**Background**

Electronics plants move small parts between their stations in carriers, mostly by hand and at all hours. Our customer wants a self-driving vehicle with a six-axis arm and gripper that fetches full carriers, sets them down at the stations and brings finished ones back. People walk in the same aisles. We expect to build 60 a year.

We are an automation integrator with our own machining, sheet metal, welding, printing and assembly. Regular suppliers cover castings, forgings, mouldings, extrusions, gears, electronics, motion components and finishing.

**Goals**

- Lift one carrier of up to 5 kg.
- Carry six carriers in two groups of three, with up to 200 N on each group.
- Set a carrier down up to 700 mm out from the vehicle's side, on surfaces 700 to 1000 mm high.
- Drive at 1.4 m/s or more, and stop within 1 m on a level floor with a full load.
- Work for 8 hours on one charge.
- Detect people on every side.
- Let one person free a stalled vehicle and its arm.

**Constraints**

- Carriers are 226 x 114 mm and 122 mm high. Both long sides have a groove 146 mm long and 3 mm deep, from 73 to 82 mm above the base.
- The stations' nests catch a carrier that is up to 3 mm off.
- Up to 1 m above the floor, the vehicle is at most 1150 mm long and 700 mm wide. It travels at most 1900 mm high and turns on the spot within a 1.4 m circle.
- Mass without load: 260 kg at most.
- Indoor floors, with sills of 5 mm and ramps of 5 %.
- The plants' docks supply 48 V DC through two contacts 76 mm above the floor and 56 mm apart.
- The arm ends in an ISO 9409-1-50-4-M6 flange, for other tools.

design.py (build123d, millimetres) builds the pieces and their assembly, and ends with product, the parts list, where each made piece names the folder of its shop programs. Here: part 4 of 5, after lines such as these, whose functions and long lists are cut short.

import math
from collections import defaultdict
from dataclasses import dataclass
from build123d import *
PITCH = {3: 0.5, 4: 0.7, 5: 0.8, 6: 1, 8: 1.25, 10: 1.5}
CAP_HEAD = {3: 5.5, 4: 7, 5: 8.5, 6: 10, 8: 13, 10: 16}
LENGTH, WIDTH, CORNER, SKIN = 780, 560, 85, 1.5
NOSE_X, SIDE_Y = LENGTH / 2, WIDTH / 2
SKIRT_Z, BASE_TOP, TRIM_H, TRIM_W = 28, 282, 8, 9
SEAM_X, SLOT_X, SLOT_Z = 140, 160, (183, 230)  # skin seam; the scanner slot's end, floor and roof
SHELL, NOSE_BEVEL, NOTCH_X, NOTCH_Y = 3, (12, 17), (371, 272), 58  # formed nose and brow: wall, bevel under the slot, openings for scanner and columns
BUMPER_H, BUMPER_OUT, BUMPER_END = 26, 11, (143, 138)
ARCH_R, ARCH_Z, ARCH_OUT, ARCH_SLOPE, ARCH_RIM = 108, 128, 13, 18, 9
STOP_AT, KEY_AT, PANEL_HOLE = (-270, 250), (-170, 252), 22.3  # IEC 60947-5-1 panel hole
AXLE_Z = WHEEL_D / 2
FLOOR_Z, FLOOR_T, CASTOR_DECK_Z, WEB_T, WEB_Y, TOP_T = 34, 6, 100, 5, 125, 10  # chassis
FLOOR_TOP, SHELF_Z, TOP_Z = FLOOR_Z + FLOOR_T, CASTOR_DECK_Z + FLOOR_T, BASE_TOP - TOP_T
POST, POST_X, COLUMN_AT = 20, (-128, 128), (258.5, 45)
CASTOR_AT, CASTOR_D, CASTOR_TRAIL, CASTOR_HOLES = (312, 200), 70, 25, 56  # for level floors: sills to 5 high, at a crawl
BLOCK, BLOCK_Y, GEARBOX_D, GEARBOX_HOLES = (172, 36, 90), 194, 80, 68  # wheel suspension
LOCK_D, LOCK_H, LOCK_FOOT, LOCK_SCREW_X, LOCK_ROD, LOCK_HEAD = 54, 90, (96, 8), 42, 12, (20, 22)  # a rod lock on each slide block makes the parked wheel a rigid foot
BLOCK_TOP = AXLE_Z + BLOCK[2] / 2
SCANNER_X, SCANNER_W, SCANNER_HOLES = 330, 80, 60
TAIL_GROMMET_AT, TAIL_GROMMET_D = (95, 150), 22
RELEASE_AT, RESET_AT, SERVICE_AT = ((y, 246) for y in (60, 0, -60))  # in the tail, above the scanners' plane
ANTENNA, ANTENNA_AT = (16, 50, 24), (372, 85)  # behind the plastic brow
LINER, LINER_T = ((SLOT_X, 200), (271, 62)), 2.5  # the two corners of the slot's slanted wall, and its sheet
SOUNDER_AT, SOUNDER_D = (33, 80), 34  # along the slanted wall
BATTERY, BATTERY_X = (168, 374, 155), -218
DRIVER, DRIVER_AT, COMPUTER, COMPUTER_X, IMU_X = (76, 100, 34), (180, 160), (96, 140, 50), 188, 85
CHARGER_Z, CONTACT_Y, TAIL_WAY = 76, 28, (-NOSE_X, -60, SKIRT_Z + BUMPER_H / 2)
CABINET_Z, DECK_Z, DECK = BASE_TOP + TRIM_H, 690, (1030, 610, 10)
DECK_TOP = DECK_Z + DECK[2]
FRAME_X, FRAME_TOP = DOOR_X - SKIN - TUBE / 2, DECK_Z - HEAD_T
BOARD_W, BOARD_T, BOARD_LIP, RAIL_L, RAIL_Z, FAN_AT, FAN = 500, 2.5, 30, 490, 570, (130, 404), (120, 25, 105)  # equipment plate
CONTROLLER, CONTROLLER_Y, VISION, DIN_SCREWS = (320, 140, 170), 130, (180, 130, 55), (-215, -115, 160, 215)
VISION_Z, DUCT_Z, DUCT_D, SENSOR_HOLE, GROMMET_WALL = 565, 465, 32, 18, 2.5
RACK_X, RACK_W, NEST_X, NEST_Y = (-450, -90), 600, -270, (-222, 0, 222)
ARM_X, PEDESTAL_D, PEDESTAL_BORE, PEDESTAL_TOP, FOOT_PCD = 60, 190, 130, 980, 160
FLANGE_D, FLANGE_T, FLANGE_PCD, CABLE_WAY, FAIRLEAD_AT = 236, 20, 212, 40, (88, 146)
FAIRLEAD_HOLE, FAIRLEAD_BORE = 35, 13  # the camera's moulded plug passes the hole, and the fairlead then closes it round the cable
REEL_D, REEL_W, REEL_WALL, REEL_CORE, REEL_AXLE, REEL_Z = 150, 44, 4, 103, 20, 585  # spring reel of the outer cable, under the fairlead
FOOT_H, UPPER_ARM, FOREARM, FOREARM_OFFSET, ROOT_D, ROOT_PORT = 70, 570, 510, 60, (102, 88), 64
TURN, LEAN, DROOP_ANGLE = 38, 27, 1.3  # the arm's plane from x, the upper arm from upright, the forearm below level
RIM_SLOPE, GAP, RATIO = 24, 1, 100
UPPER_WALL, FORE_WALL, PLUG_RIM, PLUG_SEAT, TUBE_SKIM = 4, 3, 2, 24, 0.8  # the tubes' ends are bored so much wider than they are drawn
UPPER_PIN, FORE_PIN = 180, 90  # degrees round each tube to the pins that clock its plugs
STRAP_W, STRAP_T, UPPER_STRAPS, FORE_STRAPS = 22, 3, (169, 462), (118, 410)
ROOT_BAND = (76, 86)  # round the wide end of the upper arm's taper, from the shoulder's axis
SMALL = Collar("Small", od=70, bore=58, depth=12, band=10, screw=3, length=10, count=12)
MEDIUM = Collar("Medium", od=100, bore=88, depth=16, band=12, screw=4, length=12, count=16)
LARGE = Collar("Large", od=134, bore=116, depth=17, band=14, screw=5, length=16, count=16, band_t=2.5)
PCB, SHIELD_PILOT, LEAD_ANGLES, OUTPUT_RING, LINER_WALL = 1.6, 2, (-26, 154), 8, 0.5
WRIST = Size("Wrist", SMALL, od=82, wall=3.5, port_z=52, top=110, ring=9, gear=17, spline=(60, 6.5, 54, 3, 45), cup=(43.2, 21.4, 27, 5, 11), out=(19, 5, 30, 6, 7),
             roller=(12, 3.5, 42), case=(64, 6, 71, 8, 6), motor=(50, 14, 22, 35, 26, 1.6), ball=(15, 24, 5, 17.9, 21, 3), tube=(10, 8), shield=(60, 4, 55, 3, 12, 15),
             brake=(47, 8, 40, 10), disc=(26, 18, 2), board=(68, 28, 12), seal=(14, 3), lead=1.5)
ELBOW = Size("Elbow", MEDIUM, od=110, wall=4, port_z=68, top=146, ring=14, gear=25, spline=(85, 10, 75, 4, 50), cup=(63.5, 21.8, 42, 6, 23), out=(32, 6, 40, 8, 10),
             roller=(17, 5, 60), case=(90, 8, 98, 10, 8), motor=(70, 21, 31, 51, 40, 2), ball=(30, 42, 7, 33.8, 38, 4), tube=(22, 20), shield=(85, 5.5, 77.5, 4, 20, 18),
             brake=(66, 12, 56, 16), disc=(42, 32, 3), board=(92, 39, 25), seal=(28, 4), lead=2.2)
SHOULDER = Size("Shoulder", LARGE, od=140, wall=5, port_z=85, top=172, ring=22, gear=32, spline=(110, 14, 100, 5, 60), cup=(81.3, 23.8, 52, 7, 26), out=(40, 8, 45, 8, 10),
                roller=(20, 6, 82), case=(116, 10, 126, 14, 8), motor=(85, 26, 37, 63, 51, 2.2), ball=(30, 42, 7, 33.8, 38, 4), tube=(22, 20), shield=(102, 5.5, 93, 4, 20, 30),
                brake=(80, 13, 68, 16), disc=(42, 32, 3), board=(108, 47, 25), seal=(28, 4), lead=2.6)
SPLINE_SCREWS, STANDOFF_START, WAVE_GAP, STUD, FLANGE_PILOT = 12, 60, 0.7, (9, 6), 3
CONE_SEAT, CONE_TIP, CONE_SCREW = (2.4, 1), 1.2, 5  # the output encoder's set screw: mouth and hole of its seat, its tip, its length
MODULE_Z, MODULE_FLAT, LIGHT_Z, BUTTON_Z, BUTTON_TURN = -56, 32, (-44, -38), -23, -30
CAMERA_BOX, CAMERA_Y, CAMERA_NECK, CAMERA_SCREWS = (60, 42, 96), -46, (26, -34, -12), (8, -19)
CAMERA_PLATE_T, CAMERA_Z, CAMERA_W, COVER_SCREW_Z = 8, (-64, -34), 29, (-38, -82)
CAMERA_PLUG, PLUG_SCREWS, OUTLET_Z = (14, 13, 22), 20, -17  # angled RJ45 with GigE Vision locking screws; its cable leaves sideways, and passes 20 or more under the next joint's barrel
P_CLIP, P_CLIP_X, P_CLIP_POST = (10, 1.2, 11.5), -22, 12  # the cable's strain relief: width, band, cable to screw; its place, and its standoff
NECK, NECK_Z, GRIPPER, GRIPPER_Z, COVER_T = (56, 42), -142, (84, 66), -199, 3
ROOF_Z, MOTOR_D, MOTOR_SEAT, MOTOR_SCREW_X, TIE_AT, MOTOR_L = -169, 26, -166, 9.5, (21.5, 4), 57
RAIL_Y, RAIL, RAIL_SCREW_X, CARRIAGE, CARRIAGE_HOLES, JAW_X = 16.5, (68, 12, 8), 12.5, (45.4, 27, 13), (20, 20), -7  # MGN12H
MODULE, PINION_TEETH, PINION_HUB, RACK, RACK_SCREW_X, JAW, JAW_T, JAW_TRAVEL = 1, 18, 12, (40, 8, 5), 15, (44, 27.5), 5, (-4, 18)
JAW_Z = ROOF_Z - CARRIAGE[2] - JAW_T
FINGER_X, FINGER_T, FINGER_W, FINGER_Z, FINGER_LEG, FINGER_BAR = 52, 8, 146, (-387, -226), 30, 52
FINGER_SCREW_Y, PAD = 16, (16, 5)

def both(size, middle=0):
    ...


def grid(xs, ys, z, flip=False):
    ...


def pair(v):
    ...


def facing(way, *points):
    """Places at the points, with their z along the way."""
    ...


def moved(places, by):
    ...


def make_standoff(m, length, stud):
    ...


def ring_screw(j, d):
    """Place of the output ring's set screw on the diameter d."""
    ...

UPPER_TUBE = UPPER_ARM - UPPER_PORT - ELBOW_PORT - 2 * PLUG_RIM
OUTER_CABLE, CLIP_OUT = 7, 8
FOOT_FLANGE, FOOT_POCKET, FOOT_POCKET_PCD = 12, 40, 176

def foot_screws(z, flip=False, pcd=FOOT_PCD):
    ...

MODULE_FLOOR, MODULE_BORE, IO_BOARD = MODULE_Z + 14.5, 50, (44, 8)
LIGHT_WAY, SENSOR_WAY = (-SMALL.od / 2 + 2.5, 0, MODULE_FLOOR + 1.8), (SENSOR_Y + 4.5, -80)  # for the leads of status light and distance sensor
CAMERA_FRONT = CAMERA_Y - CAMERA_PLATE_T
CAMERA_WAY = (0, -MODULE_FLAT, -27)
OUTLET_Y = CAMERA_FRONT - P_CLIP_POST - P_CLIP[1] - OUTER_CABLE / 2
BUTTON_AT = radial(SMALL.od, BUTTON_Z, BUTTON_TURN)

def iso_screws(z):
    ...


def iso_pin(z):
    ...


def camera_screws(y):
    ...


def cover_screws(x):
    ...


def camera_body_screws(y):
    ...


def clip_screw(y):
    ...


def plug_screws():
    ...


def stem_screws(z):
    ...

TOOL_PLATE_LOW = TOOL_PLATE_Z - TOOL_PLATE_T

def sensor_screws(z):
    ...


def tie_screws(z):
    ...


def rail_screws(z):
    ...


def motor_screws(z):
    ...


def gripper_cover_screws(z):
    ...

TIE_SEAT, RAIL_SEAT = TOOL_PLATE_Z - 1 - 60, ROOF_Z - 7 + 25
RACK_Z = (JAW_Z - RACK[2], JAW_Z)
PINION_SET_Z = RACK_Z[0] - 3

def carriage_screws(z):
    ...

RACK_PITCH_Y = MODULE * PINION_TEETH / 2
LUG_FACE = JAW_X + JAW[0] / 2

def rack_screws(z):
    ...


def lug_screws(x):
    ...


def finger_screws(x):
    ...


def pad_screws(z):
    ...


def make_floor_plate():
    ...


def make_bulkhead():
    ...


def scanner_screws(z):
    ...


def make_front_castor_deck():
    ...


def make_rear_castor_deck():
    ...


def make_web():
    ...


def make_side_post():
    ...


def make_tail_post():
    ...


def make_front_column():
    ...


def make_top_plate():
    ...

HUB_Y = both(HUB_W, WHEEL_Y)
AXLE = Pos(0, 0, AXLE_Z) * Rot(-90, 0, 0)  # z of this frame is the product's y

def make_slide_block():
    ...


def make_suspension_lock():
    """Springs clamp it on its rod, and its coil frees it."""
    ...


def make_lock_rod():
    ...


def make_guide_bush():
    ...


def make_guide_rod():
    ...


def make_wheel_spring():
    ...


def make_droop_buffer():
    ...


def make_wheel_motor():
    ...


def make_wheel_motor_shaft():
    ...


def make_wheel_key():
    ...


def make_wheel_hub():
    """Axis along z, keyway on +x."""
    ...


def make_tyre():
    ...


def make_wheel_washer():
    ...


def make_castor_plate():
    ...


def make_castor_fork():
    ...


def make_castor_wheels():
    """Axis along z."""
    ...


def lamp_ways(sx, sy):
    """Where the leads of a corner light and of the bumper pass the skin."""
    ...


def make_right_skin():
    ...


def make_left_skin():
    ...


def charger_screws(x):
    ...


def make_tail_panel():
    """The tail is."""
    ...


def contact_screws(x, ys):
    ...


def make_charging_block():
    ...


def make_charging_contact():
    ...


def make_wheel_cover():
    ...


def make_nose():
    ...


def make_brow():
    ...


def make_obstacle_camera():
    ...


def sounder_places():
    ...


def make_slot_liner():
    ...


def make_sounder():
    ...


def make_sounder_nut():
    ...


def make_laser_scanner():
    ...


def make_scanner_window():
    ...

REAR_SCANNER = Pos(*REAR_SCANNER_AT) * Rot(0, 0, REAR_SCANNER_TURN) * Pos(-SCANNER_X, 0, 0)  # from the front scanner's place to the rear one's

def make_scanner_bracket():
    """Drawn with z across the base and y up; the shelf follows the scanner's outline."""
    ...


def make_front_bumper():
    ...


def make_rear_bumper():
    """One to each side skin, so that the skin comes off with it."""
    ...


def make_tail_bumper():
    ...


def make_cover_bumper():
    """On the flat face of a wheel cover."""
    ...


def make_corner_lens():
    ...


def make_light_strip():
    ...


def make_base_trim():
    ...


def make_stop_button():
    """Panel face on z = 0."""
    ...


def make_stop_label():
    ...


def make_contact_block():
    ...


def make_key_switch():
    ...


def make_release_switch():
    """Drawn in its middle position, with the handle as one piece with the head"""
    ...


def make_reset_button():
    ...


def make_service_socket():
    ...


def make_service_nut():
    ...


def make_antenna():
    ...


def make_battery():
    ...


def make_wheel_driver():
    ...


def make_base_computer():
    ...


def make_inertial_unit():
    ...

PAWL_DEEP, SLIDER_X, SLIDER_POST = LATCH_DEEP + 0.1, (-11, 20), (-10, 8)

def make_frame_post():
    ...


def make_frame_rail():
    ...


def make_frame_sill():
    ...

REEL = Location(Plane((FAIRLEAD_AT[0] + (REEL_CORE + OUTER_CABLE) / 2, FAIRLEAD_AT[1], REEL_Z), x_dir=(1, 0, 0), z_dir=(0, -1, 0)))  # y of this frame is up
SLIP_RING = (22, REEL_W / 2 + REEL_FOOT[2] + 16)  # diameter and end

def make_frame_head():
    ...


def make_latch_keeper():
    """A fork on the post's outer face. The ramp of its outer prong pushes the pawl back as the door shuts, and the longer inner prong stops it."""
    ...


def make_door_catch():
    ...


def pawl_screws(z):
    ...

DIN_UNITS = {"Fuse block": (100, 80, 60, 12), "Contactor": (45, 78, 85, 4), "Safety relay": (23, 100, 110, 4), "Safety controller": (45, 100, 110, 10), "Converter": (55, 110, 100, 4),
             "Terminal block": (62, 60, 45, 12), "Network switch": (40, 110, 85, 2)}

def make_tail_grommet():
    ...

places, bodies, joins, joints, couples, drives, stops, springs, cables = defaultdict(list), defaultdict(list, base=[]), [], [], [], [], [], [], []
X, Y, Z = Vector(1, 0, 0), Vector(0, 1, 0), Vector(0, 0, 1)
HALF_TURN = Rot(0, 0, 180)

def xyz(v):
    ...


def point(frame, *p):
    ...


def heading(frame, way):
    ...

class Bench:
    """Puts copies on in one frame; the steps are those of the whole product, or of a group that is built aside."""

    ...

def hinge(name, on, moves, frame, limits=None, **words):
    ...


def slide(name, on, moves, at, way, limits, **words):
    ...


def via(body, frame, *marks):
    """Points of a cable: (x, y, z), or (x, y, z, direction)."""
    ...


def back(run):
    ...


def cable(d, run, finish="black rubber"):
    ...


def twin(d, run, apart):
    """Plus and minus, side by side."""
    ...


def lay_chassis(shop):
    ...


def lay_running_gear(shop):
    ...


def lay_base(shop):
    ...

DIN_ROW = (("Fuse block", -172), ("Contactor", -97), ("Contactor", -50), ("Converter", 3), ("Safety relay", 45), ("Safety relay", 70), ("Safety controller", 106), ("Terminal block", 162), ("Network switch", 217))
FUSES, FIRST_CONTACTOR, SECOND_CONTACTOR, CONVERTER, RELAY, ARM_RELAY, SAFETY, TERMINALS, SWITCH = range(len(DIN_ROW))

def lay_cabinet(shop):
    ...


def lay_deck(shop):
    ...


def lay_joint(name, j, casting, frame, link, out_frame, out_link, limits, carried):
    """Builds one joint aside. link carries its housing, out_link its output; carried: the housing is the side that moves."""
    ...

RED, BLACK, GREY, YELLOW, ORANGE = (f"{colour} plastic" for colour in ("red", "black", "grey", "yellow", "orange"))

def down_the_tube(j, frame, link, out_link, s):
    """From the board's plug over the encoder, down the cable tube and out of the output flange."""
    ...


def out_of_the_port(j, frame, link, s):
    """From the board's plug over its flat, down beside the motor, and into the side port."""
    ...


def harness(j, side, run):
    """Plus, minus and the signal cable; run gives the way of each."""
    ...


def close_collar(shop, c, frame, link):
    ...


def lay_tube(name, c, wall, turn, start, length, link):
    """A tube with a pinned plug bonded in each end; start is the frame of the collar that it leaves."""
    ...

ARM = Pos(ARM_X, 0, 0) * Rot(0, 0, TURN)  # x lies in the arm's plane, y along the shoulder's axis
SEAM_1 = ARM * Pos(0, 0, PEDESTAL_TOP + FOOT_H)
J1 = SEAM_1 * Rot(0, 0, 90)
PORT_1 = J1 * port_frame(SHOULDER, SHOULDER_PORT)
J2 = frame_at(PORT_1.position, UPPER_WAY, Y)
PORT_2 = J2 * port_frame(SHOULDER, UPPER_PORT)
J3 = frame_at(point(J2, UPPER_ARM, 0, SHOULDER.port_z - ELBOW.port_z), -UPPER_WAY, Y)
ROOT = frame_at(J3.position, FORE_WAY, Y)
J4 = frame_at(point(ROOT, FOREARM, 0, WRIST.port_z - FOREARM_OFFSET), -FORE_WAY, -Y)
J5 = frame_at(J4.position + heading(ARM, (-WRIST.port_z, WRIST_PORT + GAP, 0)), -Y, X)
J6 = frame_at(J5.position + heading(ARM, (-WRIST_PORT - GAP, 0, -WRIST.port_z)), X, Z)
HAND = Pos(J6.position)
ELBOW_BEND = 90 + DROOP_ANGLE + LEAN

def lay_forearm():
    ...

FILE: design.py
def lay_arm(shop):
    foot, shoulder = Pos(SEAM_1.position), Bench()
    shop.at(foot).put("Arm foot")
    shop.at(foot).screws("Cap", 8, 30, foot_screws(FOOT_FLANGE - FOOT_H))
    shoulder.at(J1).group("J1", lay_joint("J1", SHOULDER, "Shoulder housing", J1, "shoulder", foot, "base", [-270 - TURN, 270 - TURN], True))
    shoulder.at(J2).group("J2", lay_joint("J2", SHOULDER, "Upper arm root", J2, "upper arm", PORT_1, "shoulder", [-180 - LEAN, 180 - LEAN], True))
    close_collar(shoulder, LARGE, PORT_1, "shoulder")
    shoulder.put("Root band", J2 * Pos(0, 0, SHOULDER.port_z) * Rot(0, 90, 0), body="upper arm", on="Upper arm root-1", how="glue", in_place="wound")
    shop.group("shoulder joints", shoulder)
    close_collar(shop, LARGE, foot, "base")
    tube, end = lay_tube("Upper arm", MEDIUM, UPPER_WALL, UPPER_PIN, PORT_2, UPPER_TUBE, "upper arm")
    shop.at(PORT_2).group("upper tube", tube)
    close_collar(shop, MEDIUM, PORT_2, "upper arm")
    shop.at(J3).group("J3", lay_joint("J3", ELBOW, "Elbow housing", J3, "upper arm", ROOT, "forearm", [round(ELBOW_BEND + a, 1) for a in pair(163)], False), -X)
    close_collar(shop, MEDIUM, end, "upper arm")
    shop.at(ROOT).group("forearm and wrist", lay_forearm(), -Z)
    close_collar(shop, MEDIUM, ROOT, "forearm")


STRAPS = [("Upper arm", J2 * Pos(s, 0, SHOULDER.port_z) * Rot(0, 90, 0) * Rot(0, 0, 140), MEDIUM) for s in UPPER_STRAPS]
STRAPS += [("Forearm", ROOT * Pos(s, 0, -FOREARM_OFFSET) * Rot(0, 90, 0) * Rot(0, 0, 55), SMALL) for s in FORE_STRAPS]


SIDES = (("right jaw", Pos()), ("left jaw", HALF_TURN))


def lay_gripper():
    box = Bench(HAND, "hand")
    box.put("Gripper housing")
    motor = box.unit([("Gripper motor", "hand"), ("Gripper motor shaft", "pinion")])
    box.screws("Countersunk", 3, 8, motor_screws(ROOF_Z))
    for jaw, turn in SIDES:
        slider = box.aside(turn, jaw)
        slider.unit([("Guide rail", "hand"), ("Guide carriage", jaw)])
        slider.put("Jaw", way=-Z)
        slider.screws("Countersunk", 3, 8, carriage_screws(JAW_Z))
        rack = slider.put("Rack", way=-Z)
        slider.screws("Button", 3, 8, rack_screws(RACK_Z[0]))
        box.group(jaw, slider, -Z)
        slide(jaw, "hand", jaw, point(HAND * turn, JAW_X, RAIL_Y, ROOF_Z - 5), heading(HAND * turn, X), JAW_TRAVEL)
        couples.append({"follows": jaw, "drive": "pinion", "ratio": -math.radians(RACK_PITCH_Y), "between": [rack, "Pinion-1"]})
    box.screws("Cap", 4, 25, rail_screws(RAIL_SEAT))
    box.put("Pinion", way=-Z, body="pinion")
    box.at(Pos(), "pinion").many("Set screw M3x4", facing(X, (PINION_HUB / 2, 0, PINION_SET_Z)), X, 45)
    hinge("pinion", "hand", "pinion", HAND * Pos(0, 0, JAW_Z), [round(math.degrees(-t / RACK_PITCH_Y), 1) for t in JAW_TRAVEL[::-1]])
    drives.append({"joint": "pinion", "by": motor, "rated": 1.1, "peak": 1.4, "speed": 255, "brake": True})  # 61 N a jaw: 13 of a carriage's 36 N m, 18 with the payload on one finger
    box.put("Gripper neck")
    return box


def lay_tool(shop):
    tool = Bench(HAND, "hand")
    shell = tool.put("End module")
    tool.put("Tool interface", on=shell, how="glue")
    tool.many("Teach button", BUTTON_AT, heading(BUTTON_AT[0], Z), 20)
    tool.put("Status light", on=shell, how="glue", in_place="wound")
    tool.many("Dowel 6x12", moved(iso_pin(MODULE_Z), -5.5), -Z, 15, shell, "press")
    tool.put("Tool adapter", way=-Z)
    tool.screws("Cap", 6, 14, iso_screws(MODULE_Z - 7))
    tool.put("Tool plate", way=-Z)
    tool.screws("Countersunk", 4, 16, stem_screws(TOOL_PLATE_LOW))
    tool.put("Distance sensor", way=-Z)
    tool.screws("Cap", 3, 14, sensor_screws(TOOL_PLATE_LOW - 7))
    tool.group("gripper", lay_gripper(), -Z)
    tool.screws("Cap", 5, 60, tie_screws(TIE_SEAT))
    tool.put("Gripper cover", way=-Z)
    tool.screws("Countersunk", 3, 8, gripper_cover_screws(GRIPPER_Z - COVER_T))
    for jaw, turn in SIDES:
        side = tool.at(turn, jaw)
        side.put("Finger arm", way=X)
        side.screws("Cap", 4, 16, lug_screws(LUG_FACE + 8))
        side.put("Finger frame", way=X)
        side.screws("Cap", 4, 16, finger_screws(FINGER_X + FINGER_T))
        side.many("Finger pad", grid([FINGER_X], pair((FINGER_W - FINGER_LEG) / 2), FINGER_Z[0]), -Z)
        side.screws("Countersunk", 3, 10, pad_screws(FINGER_Z[0] - PAD[1]))
    hand = shop.at(HAND, "hand")
    hand.group("tool", tool, -Z)
    close_collar(shop, SMALL, HAND, "hand")
    eye = hand.aside()
    eye.put("Camera bracket")
    eye.put("Camera", way=-Y)
    eye.screws("Countersunk", 3, 12, camera_body_screws(CAMERA_Y))
    hand.group("camera", eye, -Y)
    hand.screws("Cap", 4, 30, camera_screws(CAMERA_FRONT))
    hand.many("Clip standoff", clip_screw(CAMERA_FRONT), -Y, 20)
    hand.put("Camera plug", travel=10)
    hand.put("Cable clip", Location(Plane((P_CLIP_X, CAMERA_FRONT - P_CLIP_POST, OUTLET_Z), x_dir=-Z, z_dir=-Y)), -Y, 30)
    hand.screws("Button", 4, 8, clip_screw(CAMERA_FRONT - P_CLIP_POST - 2 * P_CLIP[1]))
    hand.put("Camera cover", way=-Y)
    hand.screws("Button", 3, 8, cover_screws(CAMERA_BOX[0] / 2))
    for name, at, _ in STRAPS:
        shop.put(f"{name} strap", at, body=name.lower(), on=f"{name} tube-1", how="clamp", in_place="wound")


def terminal(k, up=-1, across=0):
    """A terminal of the k-th unit on the rail, in its lower or upper row."""
    name, x = DIN_ROW[k]
    w, h, deep, _ = DIN_UNITS[name]
    return x + across, -deep * 0.65, RAIL_Z + up * h * 0.39


def here(*marks):
    return via("base", Pos(), *marks)


def leave(t):
    return [(*t, -Y), (t[0], t[1] - 28, t[2] + math.copysign(28, t[2] - RAIL_Z), Z * math.copysign(1, t[2] - RAIL_Z))]


def reach(t):
    return back(here(*leave(t)))


def up_the_rear(s, k, t):
    """The k-th cable through a rear window of the top plate, and round the equipment plate to a terminal."""
    return here((-300 + 7 * k, s * 130, 278, Z), (-285 + 3 * k, s * 110, 400), (-270, -60 - 3 * k, 480 - 4 * k), (-60, -130 - 4 * k, 480 - 4 * k)) + reach(t)


def up_the_front(k, t):
    """The k-th cable from behind the slot's liner, through the front window of the top plate, to a terminal."""
    return here((215 + 5 * k, -45, 245), (220 + 5 * k, -100, 278, Z), (180 + 5 * k, -140, 420), (t[0] + 15, -125 - 4 * k, 470)) + reach(t)


def behind(at, y=0, z=0):
    """A terminal of a contact block in the tail."""
    return SKIN + 42 - NOSE_X, at[0] + y, at[1] + z, X


def through_the_duct(x, z):
    return [(x, -30, DUCT_Z + z, Y), (x, 20, DUCT_Z + z, Y)]


BATTERY_TOP, DRIVER_TOP, COMPUTER_TOP, CONTROLLER_TOP = SHELF_Z + BATTERY[2], SHELF_Z + DRIVER[2], SHELF_Z + COMPUTER[2], BASE_TOP + CONTROLLER[2]


def lay_supply():
    cable(10, here((BATTERY_X, -BATTERY[1] / 3.5, BATTERY_TOP, Z), (BATTERY_X, -105, 330), (-208, -80, 450, Z)) + reach(terminal(FUSES, -1, -42)), RED)
    cable(7, here((SKIN - NOSE_X + 9, -73, CHARGER_Z, -Y), (-379, -98, 103, Z), (-350, -105, 155), (-322, -105, 225), (-290, -65, 268), (BATTERY_X - 7, 0, BATTERY_TOP - 1, X)), RED)
    for a, b, d, finish in ((FUSES, FIRST_CONTACTOR, 6, RED), (FIRST_CONTACTOR, SECOND_CONTACTOR, 6, RED), (FUSES, CONVERTER, 4, RED), (FUSES, RELAY, 3, RED), (RELAY, FIRST_CONTACTOR, 3, YELLOW), (RELAY, SECOND_CONTACTOR, 3, YELLOW),
                            (FUSES, ARM_RELAY, 3, RED), (SAFETY, RELAY, 3, YELLOW), (SAFETY, ARM_RELAY, 3, YELLOW), (CONVERTER, TERMINALS, 4, RED), (TERMINALS, SAFETY, 3, RED), (TERMINALS, SWITCH, 3, RED), (SAFETY, SWITCH, 4, GREY)):
        shift = 3 * abs(a - b)
        ta, tb = terminal(a, 1, math.copysign(min(shift + 4, 9), b - a)), terminal(b, 1, -math.copysign(min(shift + 4, 9), b - a))
        cable(d, here((*ta, -Y), ((ta[0] + tb[0]) / 2, -100 - 4 * shift, max(ta[2], tb[2]) + 6, X * (b - a)), (*tb, Y)), finish)
    cable(6, here(*leave(terminal(SECOND_CONTACTOR)), (-88, -75, 482, -X)) + reach(terminal(FUSES, -1, 45)), RED)
    to_controller = lambda k, x=0: (x, CONTROLLER_Y + k * CONTROLLER[1] / 3.5, CONTROLLER_TOP, -Z)
    cable(8, here(*leave(terminal(FUSES, -1, 33)), (-80, -88, 470, X), *through_the_duct(-8, 0), (-4, 55, 490), to_controller(-1, -2)), RED)
    cable(4, here(*leave(terminal(FUSES, -1, 21)), (-80, -80, 460, X), *through_the_duct(-3, -9), (4, 55, 482), to_controller(-1, 5)), RED)
    cable(4, here(*leave(terminal(ARM_RELAY, -1, -8)), (35, -75, 470), *through_the_duct(4, -9), (-8, 65, 468, Y), (-4, CONTROLLER_Y - 20, 480, Y), to_controller(0, -4)), YELLOW)
    cable(5, here(*leave(terminal(SWITCH, -1, -14)), (80, -85, 478), *through_the_duct(9, -2), (12, 65, 470, Y), (3, CONTROLLER_Y - 20, 484, Y), to_controller(0, 3)), GREY)
    to_vision = lambda k: (30, BOARD_T + VISION[2], VISION_Z + k * VISION[1] / 3.5, -Y)
    cable(5, here(*leave(terminal(TERMINALS, -1, -23)), (40, -65, 485), *through_the_duct(0, 8), (-10, 60, 490), (0, 95, 535), to_vision(0)), RED)
    cable(5, here(*leave(terminal(SWITCH, -1, -7)), (80, -75, 488), *through_the_duct(7, 6), (20, 60, 480), (30, 85, 508, Z), to_vision(-1)), GREY)
    cable(5, here(*leave(terminal(TERMINALS, -1, 23)), (170, -120, 400), (190, -100, 278, -Z), (175, -45, 245), (170, -20, 200), (COMPUTER_X, 0, COMPUTER_TOP, -Z)), RED)
    cable(5, here(*leave(terminal(SWITCH, -1, 0)), (200, -115, 400), (205, -100, 278, -Z), (190, -48, 245), (188, -42, 200), (COMPUTER_X, -COMPUTER[1] / 3.5, COMPUTER_TOP, -Z)), GREY)
    for s in (-1, 1):
        twin(1.5, here(*leave(terminal(TERMINALS, -1, 8 + 5 * s)), (s * FAN_AT[0], -40, 490), (s * FAN_AT[0], -FAN[1] / 2, FAN_AT[1] + FAN[0] / 2, -Z)), X)
        x, y = DRIVER_AT[0], s * DRIVER_AT[1]
        for k, (d, t, finish) in enumerate(((6, terminal(FUSES, -1, 4.5 * s), RED), (4, terminal(RELAY, -1, 3 * s), YELLOW), (3, terminal(SAFETY, -1, -17 + 2 * s), YELLOW))):
            cable(d, here(*leave(t), (-80 + 8 * s + 55 * k, -110, 390), (-20 + 10 * s + 30 * k, -100, 278, -Z), (30 + 15 * k, s * 110, 215), (POST_X[1], y - s * (30 - 7 * k), 165, X), (x - 7, y - s * (DRIVER[1] / 3.5 + 5 - 6 * k), DRIVER_TOP - 2, X)), finish)
        cable(7, here((x - 7, y, DRIVER_TOP - 2.5, -X), (POST_X[1], y, 150, -X), (95, s * 130, 185), (40, s * 70, 190)) + via("left suspension" if s > 0 else "right suspension", Pos(), (0, s * 55, AXLE_Z + 30, -Z)), ORANGE)
        lock = lambda z: via("left suspension" if s > 0 else "right suspension", Pos(), (0, s * (BLOCK_Y - LOCK_D / 2), BLOCK_TOP + z, Y * s))
        cable(3, here((x - 7, y + s * 22, DRIVER_TOP - 2.5, -X), (POST_X[1], y + s * 15, 170, -X), (85, s * 145, 205), (25, s * 135, 205, -X)) + lock(55), ORANGE)
        cable(3, here(*leave(terminal(SAFETY, -1, 20 + 1.5 * s)), (90 + 8 * s, -115, 390), (75 + 10 * s, -100, 278, -Z), (20, -100 + 90 * (s > 0), 235), (0, s * 130, BLOCK_TOP + 75, Y * s)) + lock(75), YELLOW)
        cable(4, here((COMPUTER_X, s * COMPUTER[1] / 3.5, COMPUTER_TOP, Z), (COMPUTER_X, s * 75, 172), (x + 5, y, 168), (x, y + s * DRIVER[1] / 3.5, DRIVER_TOP, -Z)), GREY)
    cable(4, here((KEY_AT[0], SKIN + 42 - SIDE_Y, KEY_AT[1], Y), (KEY_AT[0] - 10, -200, 262), (-190, -150, 264), (BATTERY_X + 7, -BATTERY[1] / 3.5, BATTERY_TOP - 2, -X)), GREY)


def lay_safety_leads():
    inlet = lambda k: terminal(SAFETY, -1, -11 + 3.2 * k)
    over_battery = lambda s, k: here((-290 + 7 * k, s * (BATTERY[1] / 2 + 3), 264, -Y * s))
    for s in (-1, 1):
        cable(4, here((STOP_AT[0], s * (SIDE_Y - SKIN - 42), STOP_AT[1], -Y * s)) + over_battery(s, 2) + up_the_rear(s, 2, inlet(1 + s)), YELLOW)
        edge = lamp_ways(-1, s)[1].position
        cable(3, here((-BUMPER_END[1], s * (SIDE_Y + 3), edge.Z, X), (8 - ARCH_R, s * (SIDE_Y + 8.5), edge.Z), (ARCH_SLOPE - ARCH_R, s * (SIDE_Y + ARCH_OUT + 3), edge.Z, X)))  # from the rear bumper to the wheel cover's
        cable(3, here((*edge, -Y * s), (edge.X + 6, s * 270, edge.Z + 6), (-235, s * 268, 106, Z), (-250, s * 225, 190), (-275, s * 208, 240)) + over_battery(s, 1) + up_the_rear(s, 1, inlet(2 + s)), YELLOW)
    edge = lamp_ways(1, -1)[1].position
    cable(3, here((*edge, Y), (edge.X - 6, -269, edge.Z + 6), (243, -267, 106, Z), (232, -235, 162, Y), (226, -160, 164, Y), (222, -70, 168, Y), (222, -35, 200)) + up_the_front(1, inlet(4)), YELLOW)
    cable(3, here((*TAIL_WAY, X), (-378, -70, TAIL_WAY[2] + 4), (-378, -112, 75), (-378, -115, 106, Z), (-350, -120, 160), (-320, -125, 225)) + up_the_rear(-1, -2, inlet(5)), YELLOW)
    cable(3, here(behind(RESET_AT), (-322, -45, 240), (-322, -110, 245)) + up_the_rear(-1, -3, inlet(6)), YELLOW)
    cable(5, here((SCANNER_X - SCANNER_W / 2, 0, 150, -X), (255, 0, 160), (220, 5, 200)) + up_the_front(0, inlet(7)), YELLOW)
    cable(4, here((SCANNER_X - SCANNER_W / 2, 18, 135, -X), (250, 18, 150), (225, 10, 168), (COMPUTER_X + 7, 0, COMPUTER_TOP - 2, -X)), GREY)
    y, z = TAIL_GROMMET_AT
    for k, d, t, finish, dz in ((-4, 5, inlet(8), YELLOW, -3), (-5, 4, terminal(SWITCH, -1, 7), GREY, 3)):
        cable(d, via("base", REAR_SCANNER, (SCANNER_X - SCANNER_W / 2, 20, z + 4 * dz, -X)) + here((-412, 185, z + 2 * dz, -Y), (-412, y + 22, z + dz, -Y), (-NOSE_X, y, z + dz, X), (-300 + 7 * k, y + 20, 205)) + up_the_rear(1, k, t), finish)
    cable(5, here((24 - NOSE_X, *SERVICE_AT, X), (-334, -90, 248)) + up_the_rear(-1, -4, terminal(SWITCH, -1, 14)), GREY)


def lay_release():
    """The release switch has a fuse of its own, and feeds the brakes past both relays."""
    cable(4, here(behind(RELEASE_AT, 10, 12), (-325, 95, 256)) + up_the_rear(1, -2, terminal(FUSES, -1, -30)), RED)
    cable(3, here(behind(RELEASE_AT, 0, 12), (-313, 95, 260)) + up_the_rear(1, -1, terminal(SAFETY, -1, 17.8)), YELLOW)
    cable(4, here(behind(RELEASE_AT, -10, 12), (-315, 80, 290, Z), (-260, 115, 420), (-150, CONTROLLER_Y + 8, 475, X), (-40, CONTROLLER_Y + 8, 475, X), (-3, CONTROLLER_Y + 8, CONTROLLER_TOP, -Z)), RED)
    for s in (-1, 1):
        x, y = DRIVER_AT[0], s * DRIVER_AT[1]
        round_the_battery = (-314, RELEASE_AT[0] + 50 * s, 200, Y * s), (-314, s * 170, 180, Y * s), (-284, s * 200, 178, X), (POST_X[0] - 15, s * 200, 178, X)
        cable(3, here(behind(RELEASE_AT, 8 * s, -12), *round_the_battery, (-95, s * 150, 172), (-40, s * 118, 168, X), (60, s * 118, 168, X), (POST_X[1], y + s * 30, 150, X), (x - 7, y + s * 32, DRIVER_TOP - 2, X)), RED)


def lay_base_leads():
    for s in (-1, 1):
        for sx in (-1, 1):
            lamp = lamp_ways(sx, s)[0].position
            home = [(228, s * 235, 158, -Y * s), (222, s * 160, 160, -Y * s), (215, s * 90, 164, -Y * s), (COMPUTER_X + 7, s * 35, COMPUTER_TOP - 2, -X)] if sx > 0 else [(-215, s * 225, 170), (POST_X[0], s * 205, 190, X), (-100, s * 120, 200), (60, s * 30, 205), (POST_X[1], s * 25, 175, X), (COMPUTER_X - 7, s * 35, COMPUTER_TOP - 2, X)]
            twin(1.5, here((*lamp, -Y * s), (lamp.X, s * 271, lamp.Z, -Y * s), (sx * 228, s * 267, 106, Z), *home), X)
        across = [(238, 70, 252), (226, 10, 250)] if s > 0 else [(240, -72, 250)]
        cable(3, here((ANTENNA_AT[0] - ANTENNA[0] / 2, s * ANTENNA_AT[1], 245, -X), (300, s * ANTENNA_AT[1], 250, -X), *across, (212 + 4 * s, -105, 278, Z), (228, -125, 420), (232, -110, 620), (*terminal(SWITCH, 1, 13 + 3 * s), Y)))
    cable(3, here((IMU_X, 0, FLOOR_TOP + 18, Z), (100, 0, 130), (POST_X[1], 0, 165, X), (COMPUTER_X - 7, 0, COMPUTER_TOP - 2, X)), GREY)
    cable(3, here((NOSE_X - SHELL - 22, 0, 248, -X), (280, 0, 248, -X), (230, 18, 225), (COMPUTER_X, COMPUTER[1] / 3.5, COMPUTER_TOP, -Z)), GREY)
    for at in sounder_places():
        twin(1.5, via("base", at, (0, 0, -24, -Z)) + here((160, -60, 205), (165, -45, 185), (COMPUTER_X - 7, -40, COMPUTER_TOP - 2, X)), Z)
    for y in NEST_Y:
        cable(3, here((NEST_X + 13, y, DECK_TOP + 5, X), *[(NEST_X + 35 + 25 * k, math.copysign(w, y), DECK_TOP + 6, Y * -y) for k, w in enumerate((abs(y) - 20, 14)) if y],
                      (NEST_X + 60 - 3 * (not y), y / 70, DECK_Z + 5, -Z), (NEST_X + 60, -10, 672), (-150, -125, 640), (90, -130, 640), (*terminal(TERMINALS, 1, 22), Y)), GREY)


def lay_arm_cables():
    hand = lambda *marks: via("hand", HAND, *marks)
    wrist = ((J4, "forearm", "wrist 1"), (J5, "wrist 1", "wrist 2"), (J6, "wrist 2", "hand"))
    harness(SHOULDER, "tube", lambda s: down_the_tube(SHOULDER, J1, "shoulder", "base", s) + here((ARM_X + 4 * s, 0, DECK_Z, -Z), (ARM_X + 4 * s, 40, 660), (40 + 4 * s, 150, 560), (4 * s, CONTROLLER_Y + CONTROLLER[1] / 3.5, CONTROLLER_TOP, -Z)))
    harness(SHOULDER, "port", lambda s: out_of_the_port(SHOULDER, J1, "shoulder", s) + back(down_the_tube(SHOULDER, J2, "upper arm", "shoulder", s)))
    harness(SHOULDER, "port", lambda s: out_of_the_port(SHOULDER, J2, "upper arm", s) + back(out_of_the_port(ELBOW, J3, "upper arm", s)))
    bend = lambda s: via("forearm", ROOT, (0, 3 * s, 25 - FOREARM_OFFSET, -Z), (25, 3 * s, -FOREARM_OFFSET, X))
    harness(ELBOW, "tube", lambda s: down_the_tube(ELBOW, J3, "upper arm", "forearm", s) + bend(s) + back(out_of_the_port(WRIST, J4, "forearm", s)))
    for (frame, link, out), (next_frame, _, _) in zip(wrist, wrist[1:]):
        harness(WRIST, "tube", lambda s: down_the_tube(WRIST, frame, link, out, s) + back(out_of_the_port(WRIST, next_frame, out, s)))
    harness(WRIST, "tube", lambda s: down_the_tube(WRIST, *wrist[2], s) + hand((0, 2.4 * s, -15, -Z), (13, 3.5 * s, MODULE_FLOOR + IO_BOARD[1], -Z)))
    cable(3, hand((-10, 0, MODULE_FLOOR + 6.5, X), (0, 0, MODULE_FLOOR - 3, -Z), (0, 0, MOTOR_SEAT + MOTOR_L, -Z)), GREY)
    twin(1, via("hand", HAND * Rot(0, 0, BUTTON_TURN), (MODULE_BORE / 2, 0, BUTTON_Z, -X), (19, 0, BUTTON_Z - 6, -Z), (19, 0, MODULE_FLOOR + IO_BOARD[1] - 3, -Z)), heading(Rot(0, 0, BUTTON_TURN), Y))
    twin(1, hand((*LIGHT_WAY, X), (-IO_BOARD[0] / 2, *LIGHT_WAY[1:], X)), Y)
    y, z = SENSOR_WAY
    cable(2, hand((0, y, TOOL_PLATE_LOW, Z), (0, y, z - 14, Z), (0, y + 13, z - 1.3, Y), (0, -8, z - 1.3, Y), (0, -2, z + 4.7, Z), (0, -2, MODULE_FLOOR - 2, Z), (0, -7, MODULE_FLOOR + 4, -Y)), GREY)
    cable(2.5, hand((-13, -4, MODULE_FLOOR + IO_BOARD[1], Z), (0, -24, CAMERA_WAY[2], -Y), (0, CAMERA_FRONT, CAMERA_WAY[2], -Y), (0, CAMERA_FRONT - 8, CAMERA_Z[1], -Z)), GREY)

    eyes = [via(name.lower(), at, *[(c.od / 2 + CLIP_OUT, 0, z, Z) for z in pair(9)]) for name, at, c in STRAPS]
    cable(5, via("base", REEL, (0, 0, SLIP_RING[1], Z)) + here((121, 72, 588, -X), (52, 80, 602, -X), (30, BOARD_T + VISION[2], VISION_Z + VISION[1] / 3.5, -Y)), GREY)
    cable(OUTER_CABLE, here((*FAIRLEAD_AT, REEL_Z, Z), (*FAIRLEAD_AT, FRAME_TOP, Z), (*FAIRLEAD_AT, 800, Z)) + via("base", ARM, (118, 95, 950))  # drawn with the reel at its rest stop
          + via("shoulder", ARM, (170, 130, 1040), (228, 165, 1135), (172, 205, 1163), (112, 225, 1215)) + eyes[0] + eyes[1] + via("upper arm", ARM, (320, 205, 1580), (366, 110, 1655))
          + via("forearm", ARM, (318, 25, 1684), (255, 0, 1692)) + eyes[2] + eyes[3] + via("forearm", ARM, (-215, -8, 1672), (-262, -28, 1670)) + via("wrist 2", ARM, (-340, -8, 1658), (-400, 40, 1655))
          + via("wrist 2", HAND, (-42, -86, 70), (-62, -16, 30, -Z + Y / 3)) + hand((-56, -44, -14, -Y + X / 10 - Z / 5), (P_CLIP_X - P_CLIP[0] / 2, OUTLET_Y, OUTLET_Z, X), (-CAMERA_PLUG[0] - 1, OUTLET_Y, OUTLET_Z, X)))


def lay_out():
    shop = Bench()
    lay_chassis(shop)
    wheels = lay_running_gear(shop)
    for stage in (lay_base, lay_cabinet, lay_deck, lay_arm, lay_tool):
        stage(shop)
    lay_supply(), lay_safety_leads(), lay_release(), lay_base_leads(), lay_arm_cables()
    return shop.steps, wheels


def copies(name, piece):
    return [place * piece for place in places[name]]


# ---- What each piece is
ALU, STRONG_ALU, CAST, STEEL, SHEET = "aluminium 6061-T6", "aluminium 7075-T6", "aluminium A356", "mild steel S235", "steel DC01"
WHITE, ARM_GREY, FRAME_GREY, BRIGHT = "#dcdcd6 paint", "#6c6c6c paint", "#3c4044 paint", "aluminium"
pieces = {}


def made(material, finish, *names):
    pieces.update({name: {"folder": name.lower().replace(" ", "_"), "material": material, "finish": finish} for name in names})


def bought(name, what, material, finish, grams, threads=(), **words):
    pieces[name] = {"bought": what, "material": material, "finish": finish, "grams": grams, **({"threads": list(threads)} if threads else {}), **words}


def thread(at, m, depth, male=False, pitch=None):
    """A thread down the -z of a place."""
    return {"male": male, "d": m, "pitch": pitch or PITCH[m], "from": xyz(at.position), "to": xyz(point(at, 0, 0, -depth))}


def threads(ats, m, depth):
    return [thread(at, m, depth) for at in ats]


def standoff(name, m, length, stud):
    bought(name, f"male-female hexagon standoff M{m} x {length:g} + {stud}, steel", "steel", "zinc steel", round(0.0068 * CAP_HEAD[m] ** 2 * length, 1), [thread(Pos(), m, stud, True), thread(Pos(0, 0, length), m, 2 * m)])


NOSE_SPACER, BROW_SPACER = SLOT_Z[0] - SHELL - SHELF_Z, TOP_Z - SLOT_Z[1] - SHELL

def describe_arm():
    made(CAST, ARM_GREY, "Shoulder housing", "Upper arm root", "Elbow housing", "Wrist housing")
    made(CAST, "#8b8d90 paint", "Forearm root")
    made(ALU, ARM_GREY, "Upper arm tube", "Forearm tube", "Upper arm plug", "Forearm plug")
    made(ALU, BRIGHT, "Arm foot", "Pedestal", "Pedestal flange")
    for n, j, torque, grams in (("J1", SHOULDER, 1.5, 380), ("Shoulder", SHOULDER, 4, 380), ("Elbow", ELBOW, 2, 230), ("Wrist", WRIST, 0.6, 80)):  # J1 holds no weight; its weaker springs slip before the tyres do
        for part, finish, share in (("brake", "blackened steel", 0.85), ("brake hub", "steel", 0.15)):
            bought(f"{n} {part}", f"slim spring-applied brake {torque} N m, 48 V, held open at half voltage, bore {j.ball[0] - 1} ground H6, {j.brake[0]} x {j.brake[1]}", "steel", finish, round(grams * share))
    for j, mean, gear_grams, motor_grams, roller_grams, motor in ((SHOULDER, 281, (445, 178, 280), (328, 188, 216), 1100, "2.9 N m, 12.5 A"),
                                                                  (ELBOW, 140, (210, 84, 139), (188, 122, 130), 520, "1.45 N m, 9.5 A"),
                                                                  (WRIST, 51, (75, 30, 50), (69, 43, 49), 190, "0.42 N m, 4.4 A")):
        n = j.name
        made(ALU, ARM_GREY, f"{n} gear case")
        made(ALU, BRIGHT, f"{n} motor case", f"{n} end shield")
        made(STRONG_ALU, BRIGHT, f"{n} output flange")
        made("alloy steel 42CrMo4", "ground steel", f"{n} rotor shaft", f"{n} cable tube")
        made("resin", "#5f6062 paint", f"{n} cap")
        made("resin", "#d4d5d6 paint", f"{n} trim ring")
        made("FR4", "green", f"{n} drive board")
        gear = f"strain wave reducer, high-torque cup set {j.gear} with hollow wave generator ground H6 and seal hub, {RATIO} to 1, mean torque to {mean} N m"
        for part, material, finish, grams in zip(("circular spline", "flexspline", "wave generator"), ("cast iron", "alloy steel", "bearing steel"), ("grey steel", "bright steel", "bright steel"), gear_grams):
            bought(f"{n} {part}", gear, material, finish, grams)
        frameless = f"frameless torque motor {j.motor[0]} x {j.motor[1]}, bore {j.motor[4]}, with thermistor, 48 V, {motor}"
        for part, material, finish, grams in zip(("stator", "windings", "rotor"), ("laminated silicon steel", "copper, potted", "steel ring with neodymium magnets"), ("steel", "copper", "nickel"), motor_grams):
            bought(f"{n} {part}", frameless, material, finish, grams)
        for part, share in (("inner", 0.5), ("outer", 0.5)):
            bought(f"{n} output bearing {part} ring", f"sealed crossed roller bearing for size {j.gear} gear, {j.cup[4]} x {j.spline[0]} x {j.roller[0]}", "bearing steel", "ground steel", roller_grams * share)
        bought(f"{n} motor encoder ring", f"magnetic encoder ring {j.disc[0]}, incremental", "steel", "dark grey plastic", round(j.disc[0] ** 2 / 110))
        bought(f"{n} output encoder ring", f"magnetic encoder ring {j.disc[1]} on a hub ground H6, absolute 19 bit", "steel", "dark grey plastic", round(j.disc[1] ** 2 / 45),
               threads(ring_screw(j, j.disc[1] - 1), 3, (j.disc[1] - j.tube[0] - 0.5) / 2))
        bought(f"{n} cable liner", f"polyamide tube {j.tube[1]} x {LINER_WALL}, cut to length", "PA6", "white plastic", round(j.tube[1] * j.tube_top / 550, 1))
        standoff(f"{n} cap standoff", j.shield[3], j.shield[5], STUD[1])
    for kind, j, number, grams in (("Wrist", WRIST, "thin section bearing 15 x 24 x 5, radial, clearance C3, 2.1 kN", 7), ("Large", SHOULDER, "thin section bearing 30 x 42 x 7, radial, clearance C3, 2.9 kN", 24)):
        for part, share in (("inner", 0.35), ("outer", 0.65)):
            bought(f"{kind} rotor bearing {part} ring", number, "bearing steel", "ground steel", round(grams * share, 1))
        bought(f"{kind} shaft seal", f"shaft seal {j.ball[0]} x {j.ball[4]} x {j.ball[5]}, NBR", "rubber NBR", "black rubber", 2)
        bought(f"{kind} tube seal", f"shaft seal {j.tube[0]} x {j.seal[0]} x {j.seal[1]}, NBR", "rubber NBR", "black rubber", round(j.seal[0] / 20, 1))
        bought(f"{kind} wave washer", f"wave spring washer for a {j.ball[1]} mm bearing seat, free height 1.6", "spring steel", "blackened steel", round(j.ball[1] / 70, 1))
        standoff(f"{kind} board standoff", j.shield[3], j.shield[4], STUD[0])
    bought("Encoder set screw", f"set screw M3 x {CONE_SCREW} with cone point", "steel", "blackened steel", 0.2, [thread(Pos(), 3, CONE_SCREW - 1, True)])
    bought("Encoder reader", "magnetic encoder read head, surface mount, 3.3 V, with non-volatile turn counter", "epoxy", "black plastic", 0.3)
    for name, what, finish, grams in (("Large bus plug", "XT60PW, 30 A, 60 A peak", YELLOW, 9), ("Small bus plug", "Micro-Fit 2 x 2, right-angled, two crimp contacts a pole, 13 A", BLACK, 2.5), ("Motor plug", "MR30PW, 15 A, 30 A peak", YELLOW, 3.5),
                                      ("Signal plug", "JST PH, 6 ways, 2 A", "white plastic", 1), ("Brake plug", "JST PH, 2 ways, 2 A", "white plastic", 0.4), ("Thermistor plug", "JST GH, 2 ways", "white plastic", 0.3)):
        bought(name, f"keyed board socket with its plug, {what}", "PA6 V0", finish, grams)
    for c in (SMALL, MEDIUM, LARGE):
        bought(f"{c.name} band", f"flat cover band {c.od} x {c.band} x {c.band_t}, EPDM", "rubber EPDM", "black rubber", round(c.od * c.band / 180))
    bought("Root band", f"flat cover band 116 x {ROOT_BAND[1] - ROOT_BAND[0]} x {MEDIUM.band_t}, EPDM", "rubber EPDM", "black rubber", 6)
    for name, c in (("Upper arm", MEDIUM), ("Forearm", SMALL)):
        bought(f"{name} strap", f"rubber strap with buckle and acetal cable clip, for tube {c.od}", "rubber EPDM", "black rubber", round(c.od / 4))


def describe_tool():
    made(ALU, BRIGHT, "End module", "Camera bracket", "Tool adapter", "Gripper neck", "Gripper housing", "Gripper cover", "Finger arm", "Finger frame")
    made(ALU, "#16181c paint", "Tool plate")
    made("resin", "#bfbfc3 paint", "Camera cover")
    made("steel C45", "steel", "Jaw", "Rack", "Pinion")
    made("acetal (POM)", "#e6e0d0 plastic", "Finger pad")
    bought("Tool interface", "tool interface module, 48 V to 24 V 3 A, with servo driver, and bus coupler and inputs on a logic supply of their own", "epoxy", "green", 18)
    bought("Teach button", "miniature push button M8, 1 NO", "PA6", "dark grey plastic", 1, [thread(Pos(), 8, 10, True)])
    bought("Status light", "flexible LED light band 24 V 1 W", "silicone", "#9db4ff plastic", 6)
    bought("Camera", "monochrome camera 5 MP with 8 mm lens, power over Ethernet 3 W", "aluminium", "black paint", 85, threads(camera_body_screws(CAMERA_FRONT), 3, 6) + [thread(at, 2, 5, False, 0.4) for at in plug_screws()])
    bought("Camera plug", "RJ45 plug, right-angled, with two M2 locking screws, moulded on the camera's high-flex cable", "PVC", "black plastic", 9, [thread(at, 2, 3.5, True, 0.4) for at in plug_screws()])
    bought("Cable clip", "nylon P-clip 7 mm, 10 wide, M4, black", "PA6", "black plastic", 0.7)
    standoff("Clip standoff", 4, P_CLIP_POST, 6)
    bought("Distance sensor", "laser distance sensor 24 V, 30 x 15 x 10", "PBT", "#2a55b0 plastic", 12)
    motor = "brushless planetary gear motor 26 mm with brake and encoder, 24 V 8 W, 1.1 N m"
    bought("Gripper motor", motor, "steel", "black paint", 150, threads(motor_screws(MOTOR_SEAT), 3, 6))
    bought("Gripper motor shaft", motor, "steel", "steel", 5)
    guide = f"profile rail and carriage miniature 12, long, rail {RAIL[0]} tapped from below, 5.88 kN"
    bought("Guide rail", guide, "bearing steel", "ground steel", 44, threads(grid(pair(RAIL_SCREW_X), [RAIL_Y], ROOF_Z), 4, RAIL[2]))
    bought("Guide carriage", guide, "bearing steel", "ground steel", 54, threads(carriage_screws(ROOF_Z - CARRIAGE[2]), 3, 4))


def describe_base():
    made(STEEL, FRAME_GREY, "Floor plate", "Bulkhead", "Front castor deck", "Rear castor deck", "Web", "Side post", "Tail post", "Front column", "Scanner bracket")
    made(STEEL, FRAME_GREY, "Frame head", "Frame post", "Frame rail", "Frame sill", "Frame bar", "Latch keeper", "Door catch")
    made(SHEET, WHITE, "Right skin", "Left skin", "Tail panel", "Slot liner", "End panel", "Door", "Door hook")
    made("ABS", WHITE, "Nose", "Brow", "Wheel cover")
    made("resin", "#eef2ff plastic", "Corner lens")
    made("rubber EPDM", "black rubber", "Base trim")
    made("galvanised steel DX51D", "zinc steel", "Equipment plate")
    made(ALU, BRIGHT, "Top plate", "Slide block", "Wheel hub", "Deck", "Rack plate", "Tray base", "Tray post", "Tray plate")
    made("aluminium 6063-T6", BRIGHT, "Deck clip")
    made("steel C45", "ground steel", "Guide rod")
    made("spring steel", "blackened steel", "Wheel spring")
    made("acetal (POM)", "#e8e1cf plastic", "Rack guide")
    made("phenolic laminate", "#9a9280 plastic", "Tray nest")
    bought("Carrier", "ESD carrier box 226 x 114 x 122 with gripper grooves", "PP", "#1c1c1e plastic", 450, prop=True)
    bought("Guide bush", "wrapped bush 16 x 18 x 20, steel with PTFE", "bronze", "bronze", 8)
    bought("Droop buffer", "rubber buffer ring 30 x 16 x 3", "rubber NR", "black rubber", 2)
    motor = "servo motor 48 V 400 W with brake and encoder, on a planetary gearbox 20 to 1, 23 N m"
    bought("Wheel motor", motor, "aluminium", "black paint", 3300)
    bought("Wheel motor shaft", motor, "steel", "steel", 200, [thread(AXLE * Pos(0, 0, HUB_Y[1] - 0.5), 8, 17.5)])
    lock = f"spring-applied electromagnetic rod lock with its {LOCK_ROD} mm rod, holds 2 kN both ways, 48 V 10 W, with a contact that reports it shut"
    bought("Suspension lock", lock, "steel", "blackened steel", 1250)
    bought("Lock rod", lock, "steel", "chrome", 130, [thread(Pos(0, BLOCK_Y, TOP_Z), 8, 16)])
    bought("Wheel key", "parallel key DIN 6885 A 6 x 6 x 28", "steel", "steel", 8)
    bought("Wheel washer", "shaft end washer 8.4 x 30 x 2.5", "steel", "zinc steel", 13)
    bought("Tyre", "polyurethane tyre band 200 x 44, bore 170, 92 Shore A", "polyurethane", "#a8601e plastic", 450)
    castor = "twin-wheel swivel castor 70, plate 74 x 74, 150 kg"
    bought("Castor plate", castor, "steel", "zinc steel", 380, threads(grid(both(CASTOR_HOLES), both(CASTOR_HOLES), CASTOR_DECK_Z), 6, 8))
    bought("Castor fork", castor, "steel", "blackened steel", 450)
    bought("Castor wheels", castor, "polyurethane", "#2a2624 plastic", 250)
    bought("Battery", "lithium iron phosphate battery 48 V 35 Ah with protection board, thermistor, switched charging port and 60 A fuse", "steel", "#24427a paint", 15000)
    bought("Wheel driver", "servo driver 48 V 15 A, 45 A peak, CANopen, with safe torque off, encoder output, a brake output on a supply of its own and a release input that feeds it directly", "aluminium", "black paint", 350)
    bought("Base computer", "navigation controller 24 V 30 W with CAN and digital inputs and outputs", "aluminium", "dark grey paint", 900)
    bought("Inertial unit", "inertial measurement unit 24 V, CAN", "aluminium", "#c0281e paint", 40)
    scanner = "safety laser scanner 270 degrees, protective range 5 m, four fields at once, 24 V 8 W"
    bought("Laser scanner", scanner, "aluminium", "black paint", 650, threads(scanner_screws(SHELF_Z), 5, 12))
    bought("Scanner window", scanner, "PC", "#5a1418 plastic", 150)
    bought("Obstacle camera", "depth camera module 96 x 26 x 24, USB 5 V 2 W", "aluminium", "black plastic", 70)
    bought("Sounder", "panel loudspeaker 42 mm, 3 W", "ABS", "black plastic", 25, [thread(Pos(), SOUNDER_D - 0.4, 12, True, 1.5)])
    bought("Sounder nut", "ring nut for a panel loudspeaker 42 mm", "PA6", "black plastic", 3, [thread(Pos(0, 0, -LINER_T), SOUNDER_D - 0.4, 5, False, 1.5)])
    for name, length in (("Front bumper", 1000), ("Rear bumper", 355), ("Tail bumper", 300), ("Cover bumper", 180)):
        bought(name, f"safety edge 26 x 11, {length} long, self-adhesive, two-wire", "rubber EPDM", "#2c2e32 rubber", round(0.22 * length))
    bought("Light strip", "flexible LED strip 24 V 3 W, 220 x 8, self-adhesive", "silicone", "white plastic", 4)
    neck, nut = thread(Pos(), 22, 12, True, 1), thread(Pos(0, 0, -SKIN), 22, 11, False, 1)
    bought("Stop button", "emergency stop button head 22 mm, 40 mm mushroom, twist release", "PA6", "#b0262a plastic", 35, [neck])
    bought("Stop contacts", "contact block with mounting nut for 22 mm buttons, 2 NC", "PA6", "dark grey plastic", 35, [nut])
    bought("Stop label", "emergency stop legend plate 64 x 48", "PVC", "#e6cf14 plastic", 4)
    bought("Key switch", "key switch head 22 mm, 2 positions: off and on", "zinc", "chrome", 45, [neck])
    bought("Key contacts", "contact block with mounting nut for 22 mm buttons, 2 NO", "PA6", "dark grey plastic", 30, [nut])
    bought("Release switch", "selector switch head 22 mm, 3 positions, maintained: base free, run and arm free", "PA6", "black plastic", 20, [neck])
    bought("Release contacts", "contact block with mounting nut for 22 mm buttons, 3 NO for 48 V DC 3 A and 2 NC", "PA6", "dark grey plastic", 50, [nut])
    bought("Reset button", "push button head 22 mm, recessed, momentary", "PA6", "#2a55b0 plastic", 20, [neck])
    bought("Reset contacts", "contact block with mounting nut for 22 mm buttons, 2 NO", "PA6", "dark grey plastic", 30, [nut])
    bought("Service socket", "panel socket RJ45 for a 22 mm hole", "PA6", "black plastic", 18, [neck])
    bought("Service nut", "ring nut for a 22 mm panel socket", "PA6", "black plastic", 3, [thread(Pos(0, 0, -SKIN), 22, 6, False, 1)])
    bought("Antenna", "radio antenna 2.4 and 5 GHz, self-adhesive, with coaxial lead", "ABS", "black plastic", 15)
    bought("Charging block", "charging contact block, two poles, 60 V 30 A", "PA6-GF30 V0", "black plastic", 110,
           threads(charger_screws(SKIN - NOSE_X), 4, 12) + threads(contact_screws(SKIN - NOSE_X - 4, pair(CONTACT_Y)), 3, 8))
    bought("Charging contact", "wear plate 40 x 18 x 2 for a charging contact, 30 A", "copper", "copper", 12)
    latch = "flush slide latch 52 x 38, snap-in, with return spring"
    bought("Door latch", latch, "PA6", "#8e8c88 plastic", 10)
    bought("Latch slider", latch, "PA6", "#8e8c88 plastic", 8, threads(pawl_screws(-PAWL_DEEP), 4, 10.5))
    bought("Latch pawl", "flat pawl 50 x 14 x 3 for a slide latch", "steel", "zinc steel", 15)
    bought("DIN rail", f"top hat rail EN 60715 35 x 7.5, {RAIL_L} long", "steel", "zinc steel", 160)
    for name, what, grams in (("Fuse block", "fuse block for twelve blade fuses, 58 V: 40 A all drives, 30 A arm, 15 A each wheel, 10 A converter, 5 A arm logic, 3 A release, 2 A each gate and brake rail", 300),
                              ("Contactor", "DC contactor 48 V 63 A, coil 24 V, with mirror contact", 420), ("Converter", "DC converter 48 V to 24 V 10 A", 650),
                              ("Safety relay", "two-channel safety relay 24 V, with force-guided contacts 48 V 3 A for contactors, gates and brakes, and a feedback contact", 200),
                              ("Safety controller", "safety controller 24 V, PL e, with inputs for buttons, scanners, safety edges, locks, relay feedback and two encoders, and two delayed outputs", 350), ("Terminal block", "terminal block, 12 ways, 20 A", 120),
                              ("Network switch", "Ethernet switch, 8 ports, with radio client, 24 V 6 W", 380)):
        bought(name, f"{what}, for DIN rail", "PA6 V0", "#e0c010 plastic" if name.startswith("Safety") else "light grey plastic", grams)
    bought("Fan", "axial fan 120 x 120 x 25, 24 V 3 W, 135 m3/h", "PBT", "black plastic", 160)
    bought("Fan guard", "finger guard 120", "PA6", "black plastic", 9)
    bought("Arm controller", "robot arm controller 48 V, limited to 30 A, with brake chopper, separate logic supply, CANopen master, and a release input joined to its gate and brake rails by diodes", "steel", "dark grey paint", 6500)
    bought("Vision computer", "vision computer, passively cooled, 24 V 45 W, power over Ethernet", "aluminium", "aluminium", 1600)
    bought("Nest sensor", "flat capacitive presence sensor 24 V, self-adhesive", "PBT", "black plastic", 8)
    reel = f"spring cable reel {REEL_D} for a {OUTER_CABLE} mm Ethernet cable, pull 8 N, 1.2 m to draw, with rest stop and gigabit slip ring"
    bought("Cable reel", reel, "PA6-GF30", "dark grey plastic", 500)
    bought("Reel drum", reel, "PA6-GF30", "black plastic", 650)
    bought("Fairlead", f"smooth snap bushing in two halves, bore {FAIRLEAD_BORE}, for a {FAIRLEAD_HOLE} mm hole in {DECK[2]} mm", "PA6", "black plastic", 13)
    for name, hole, t in (("Tail", TAIL_GROMMET_D, SKIN), ("Duct", DUCT_D, BOARD_T), ("Harness", CABLE_WAY, DECK[2]), ("Sensor", SENSOR_HOLE, DECK[2])):
        bought(f"{name} grommet", f"open grommet for a {hole} mm hole in {t} mm", "rubber EPDM", "black rubber", round(hole * (t + 5) / 100))
    standoff("Nose spacer", 5, NOSE_SPACER, 6)
    standoff("Brow spacer", 5, BROW_SPACER, 6)


def describe():
    describe_base(), describe_arm(), describe_tool()
    standards = {"Cap screw": "ISO4762", "Button screw": "ISO7380", "Countersunk screw": "ISO10642", "Set screw": "ISO4026", "Dowel": "ISO2338", "Clinch nut": "CLINCH"}
    for name in places:
        kind, _, size = name.rpartition(" ")
        if kind in standards:
            pieces[name] = {"bought": f"{standards[kind]} {size}"}
    return pieces


if __name__ == "__main__":
    order, wheels = lay_out()
    assembly = Compound(children=[
        *copies("Floor plate", make_floor_plate()),  # Floor plate
        *copies("Side post", make_side_post()),  # Side post
        *copies("Bulkhead", make_bulkhead()),  # Bulkhead
        *copies("Rear castor deck", make_rear_castor_deck()),  # Rear castor deck
        *copies("Web", make_web()),  # Web
        *copies("Front castor deck", make_front_castor_deck()),  # Front castor deck
        *copies("Tail post", make_tail_post()),  # Tail post
        *copies("Front column", make_front_column()),  # Front column
        *copies("Castor plate", make_castor_plate()),  # Castor plate
        *copies("Castor fork", make_castor_fork()),  # Castor fork
        *copies("Castor wheels", make_castor_wheels()),  # Castor wheels
        *copies("Slide block", make_slide_block()),  # Slide block
        *copies("Guide bush", make_guide_bush()),  # Guide bush
        *copies("Wheel motor", make_wheel_motor()),  # Wheel motor
        *copies("Wheel motor shaft", make_wheel_motor_shaft()),  # Wheel motor shaft
        *copies("Suspension lock", make_suspension_lock()),  # Suspension lock
        *copies("Lock rod", make_lock_rod()),  # Lock rod
        *copies("Wheel key", make_wheel_key()),  # Wheel key
        *copies("Wheel hub", make_wheel_hub()),  # Wheel hub
        *copies("Tyre", make_tyre()),  # Tyre
        *copies("Wheel washer", make_wheel_washer()),  # Wheel washer
        *copies("Droop buffer", make_droop_buffer()),  # Droop buffer
        *copies("Wheel spring", make_wheel_spring()),  # Wheel spring
        *copies("Guide rod", make_guide_rod()),  # Guide rod
        *copies("Inertial unit", make_inertial_unit()),  # Inertial unit
        *copies("Battery", make_battery()),  # Battery
        *copies("Base computer", make_base_computer()),  # Base computer
        *copies("Wheel driver", make_wheel_driver()),  # Wheel driver
        *copies("Slot liner", make_slot_liner()),  # Slot liner
        *copies("Sounder", make_sounder()),  # Sounder
        *copies("Sounder nut", make_sounder_nut()),  # Sounder nut
        *copies("Nose spacer", make_standoff(5, NOSE_SPACER, 6)),  # Nose spacer
        *copies("Nose", make_nose()),  # Nose
        *copies("Laser scanner", make_laser_scanner()),  # Laser scanner
        *copies("Scanner window", make_scanner_window()),  # Scanner window
        *copies("Top plate", make_top_plate()),  # Top plate
        *copies("Brow spacer", make_standoff(5, BROW_SPACER, 6)),  # Brow spacer
        *copies("Brow", make_brow()),  # Brow
        *copies("Obstacle camera", make_obstacle_camera()),  # Obstacle camera
        *copies("Antenna", make_antenna()),  # Antenna
        *copies("Right skin", make_right_skin()),  # Right skin
        *copies("Wheel cover", make_wheel_cover()),  # Wheel cover
        *copies("Cover bumper", make_cover_bumper()),  # Cover bumper
        *copies("Stop label", make_stop_label()),  # Stop label
        *copies("Stop button", make_stop_button()),  # Stop button
        *copies("Stop contacts", make_contact_block()),  # Stop contacts
        *copies("Key switch", make_key_switch()),  # Key switch
        *copies("Key contacts", make_contact_block()),  # Key contacts
        *copies("Left skin", make_left_skin()),  # Left skin
        *copies("Tail panel", make_tail_panel()),  # Tail panel
        *copies("Tail bumper", make_tail_bumper()),  # Tail bumper
        *copies("Charging block", make_charging_block()),  # Charging block
        *copies("Charging contact", make_charging_contact()),  # Charging contact
        *copies("Tail grommet", make_tail_grommet()),  # Tail grommet
        *copies("Release switch", make_release_switch()),  # Release switch
        *copies("Release contacts", make_contact_block()),  # Release contacts
        *copies("Reset button", make_reset_button()),  # Reset button
        *copies("Reset contacts", make_contact_block()),  # Reset contacts
        *copies("Service socket", make_service_socket()),  # Service socket
        *copies("Service nut", make_service_nut()),  # Service nut
        *copies("Front bumper", make_front_bumper()),  # Front bumper
        *copies("Rear bumper", make_rear_bumper()),  # Rear bumper
        *copies("Light strip", make_light_strip()),  # Light strip
        *copies("Corner lens", make_corner_lens()),  # Corner lens
        *copies("Scanner bracket", make_scanner_bracket()),  # Scanner bracket
        *copies("Base trim", make_base_trim()),  # Base trim
        *copies("Frame head", make_frame_head()),  # Frame head
        *copies("Frame post", make_frame_post()),  # Frame post
        *copies("Frame rail", make_frame_rail()),  # Frame rail
        *copies("Frame sill", make_frame_sill()),  # Frame sill
        *copies("Latch keeper", make_latch_keeper()),  # Latch keeper
        *copies("Door catch", make_door_catch()),  # Door catch
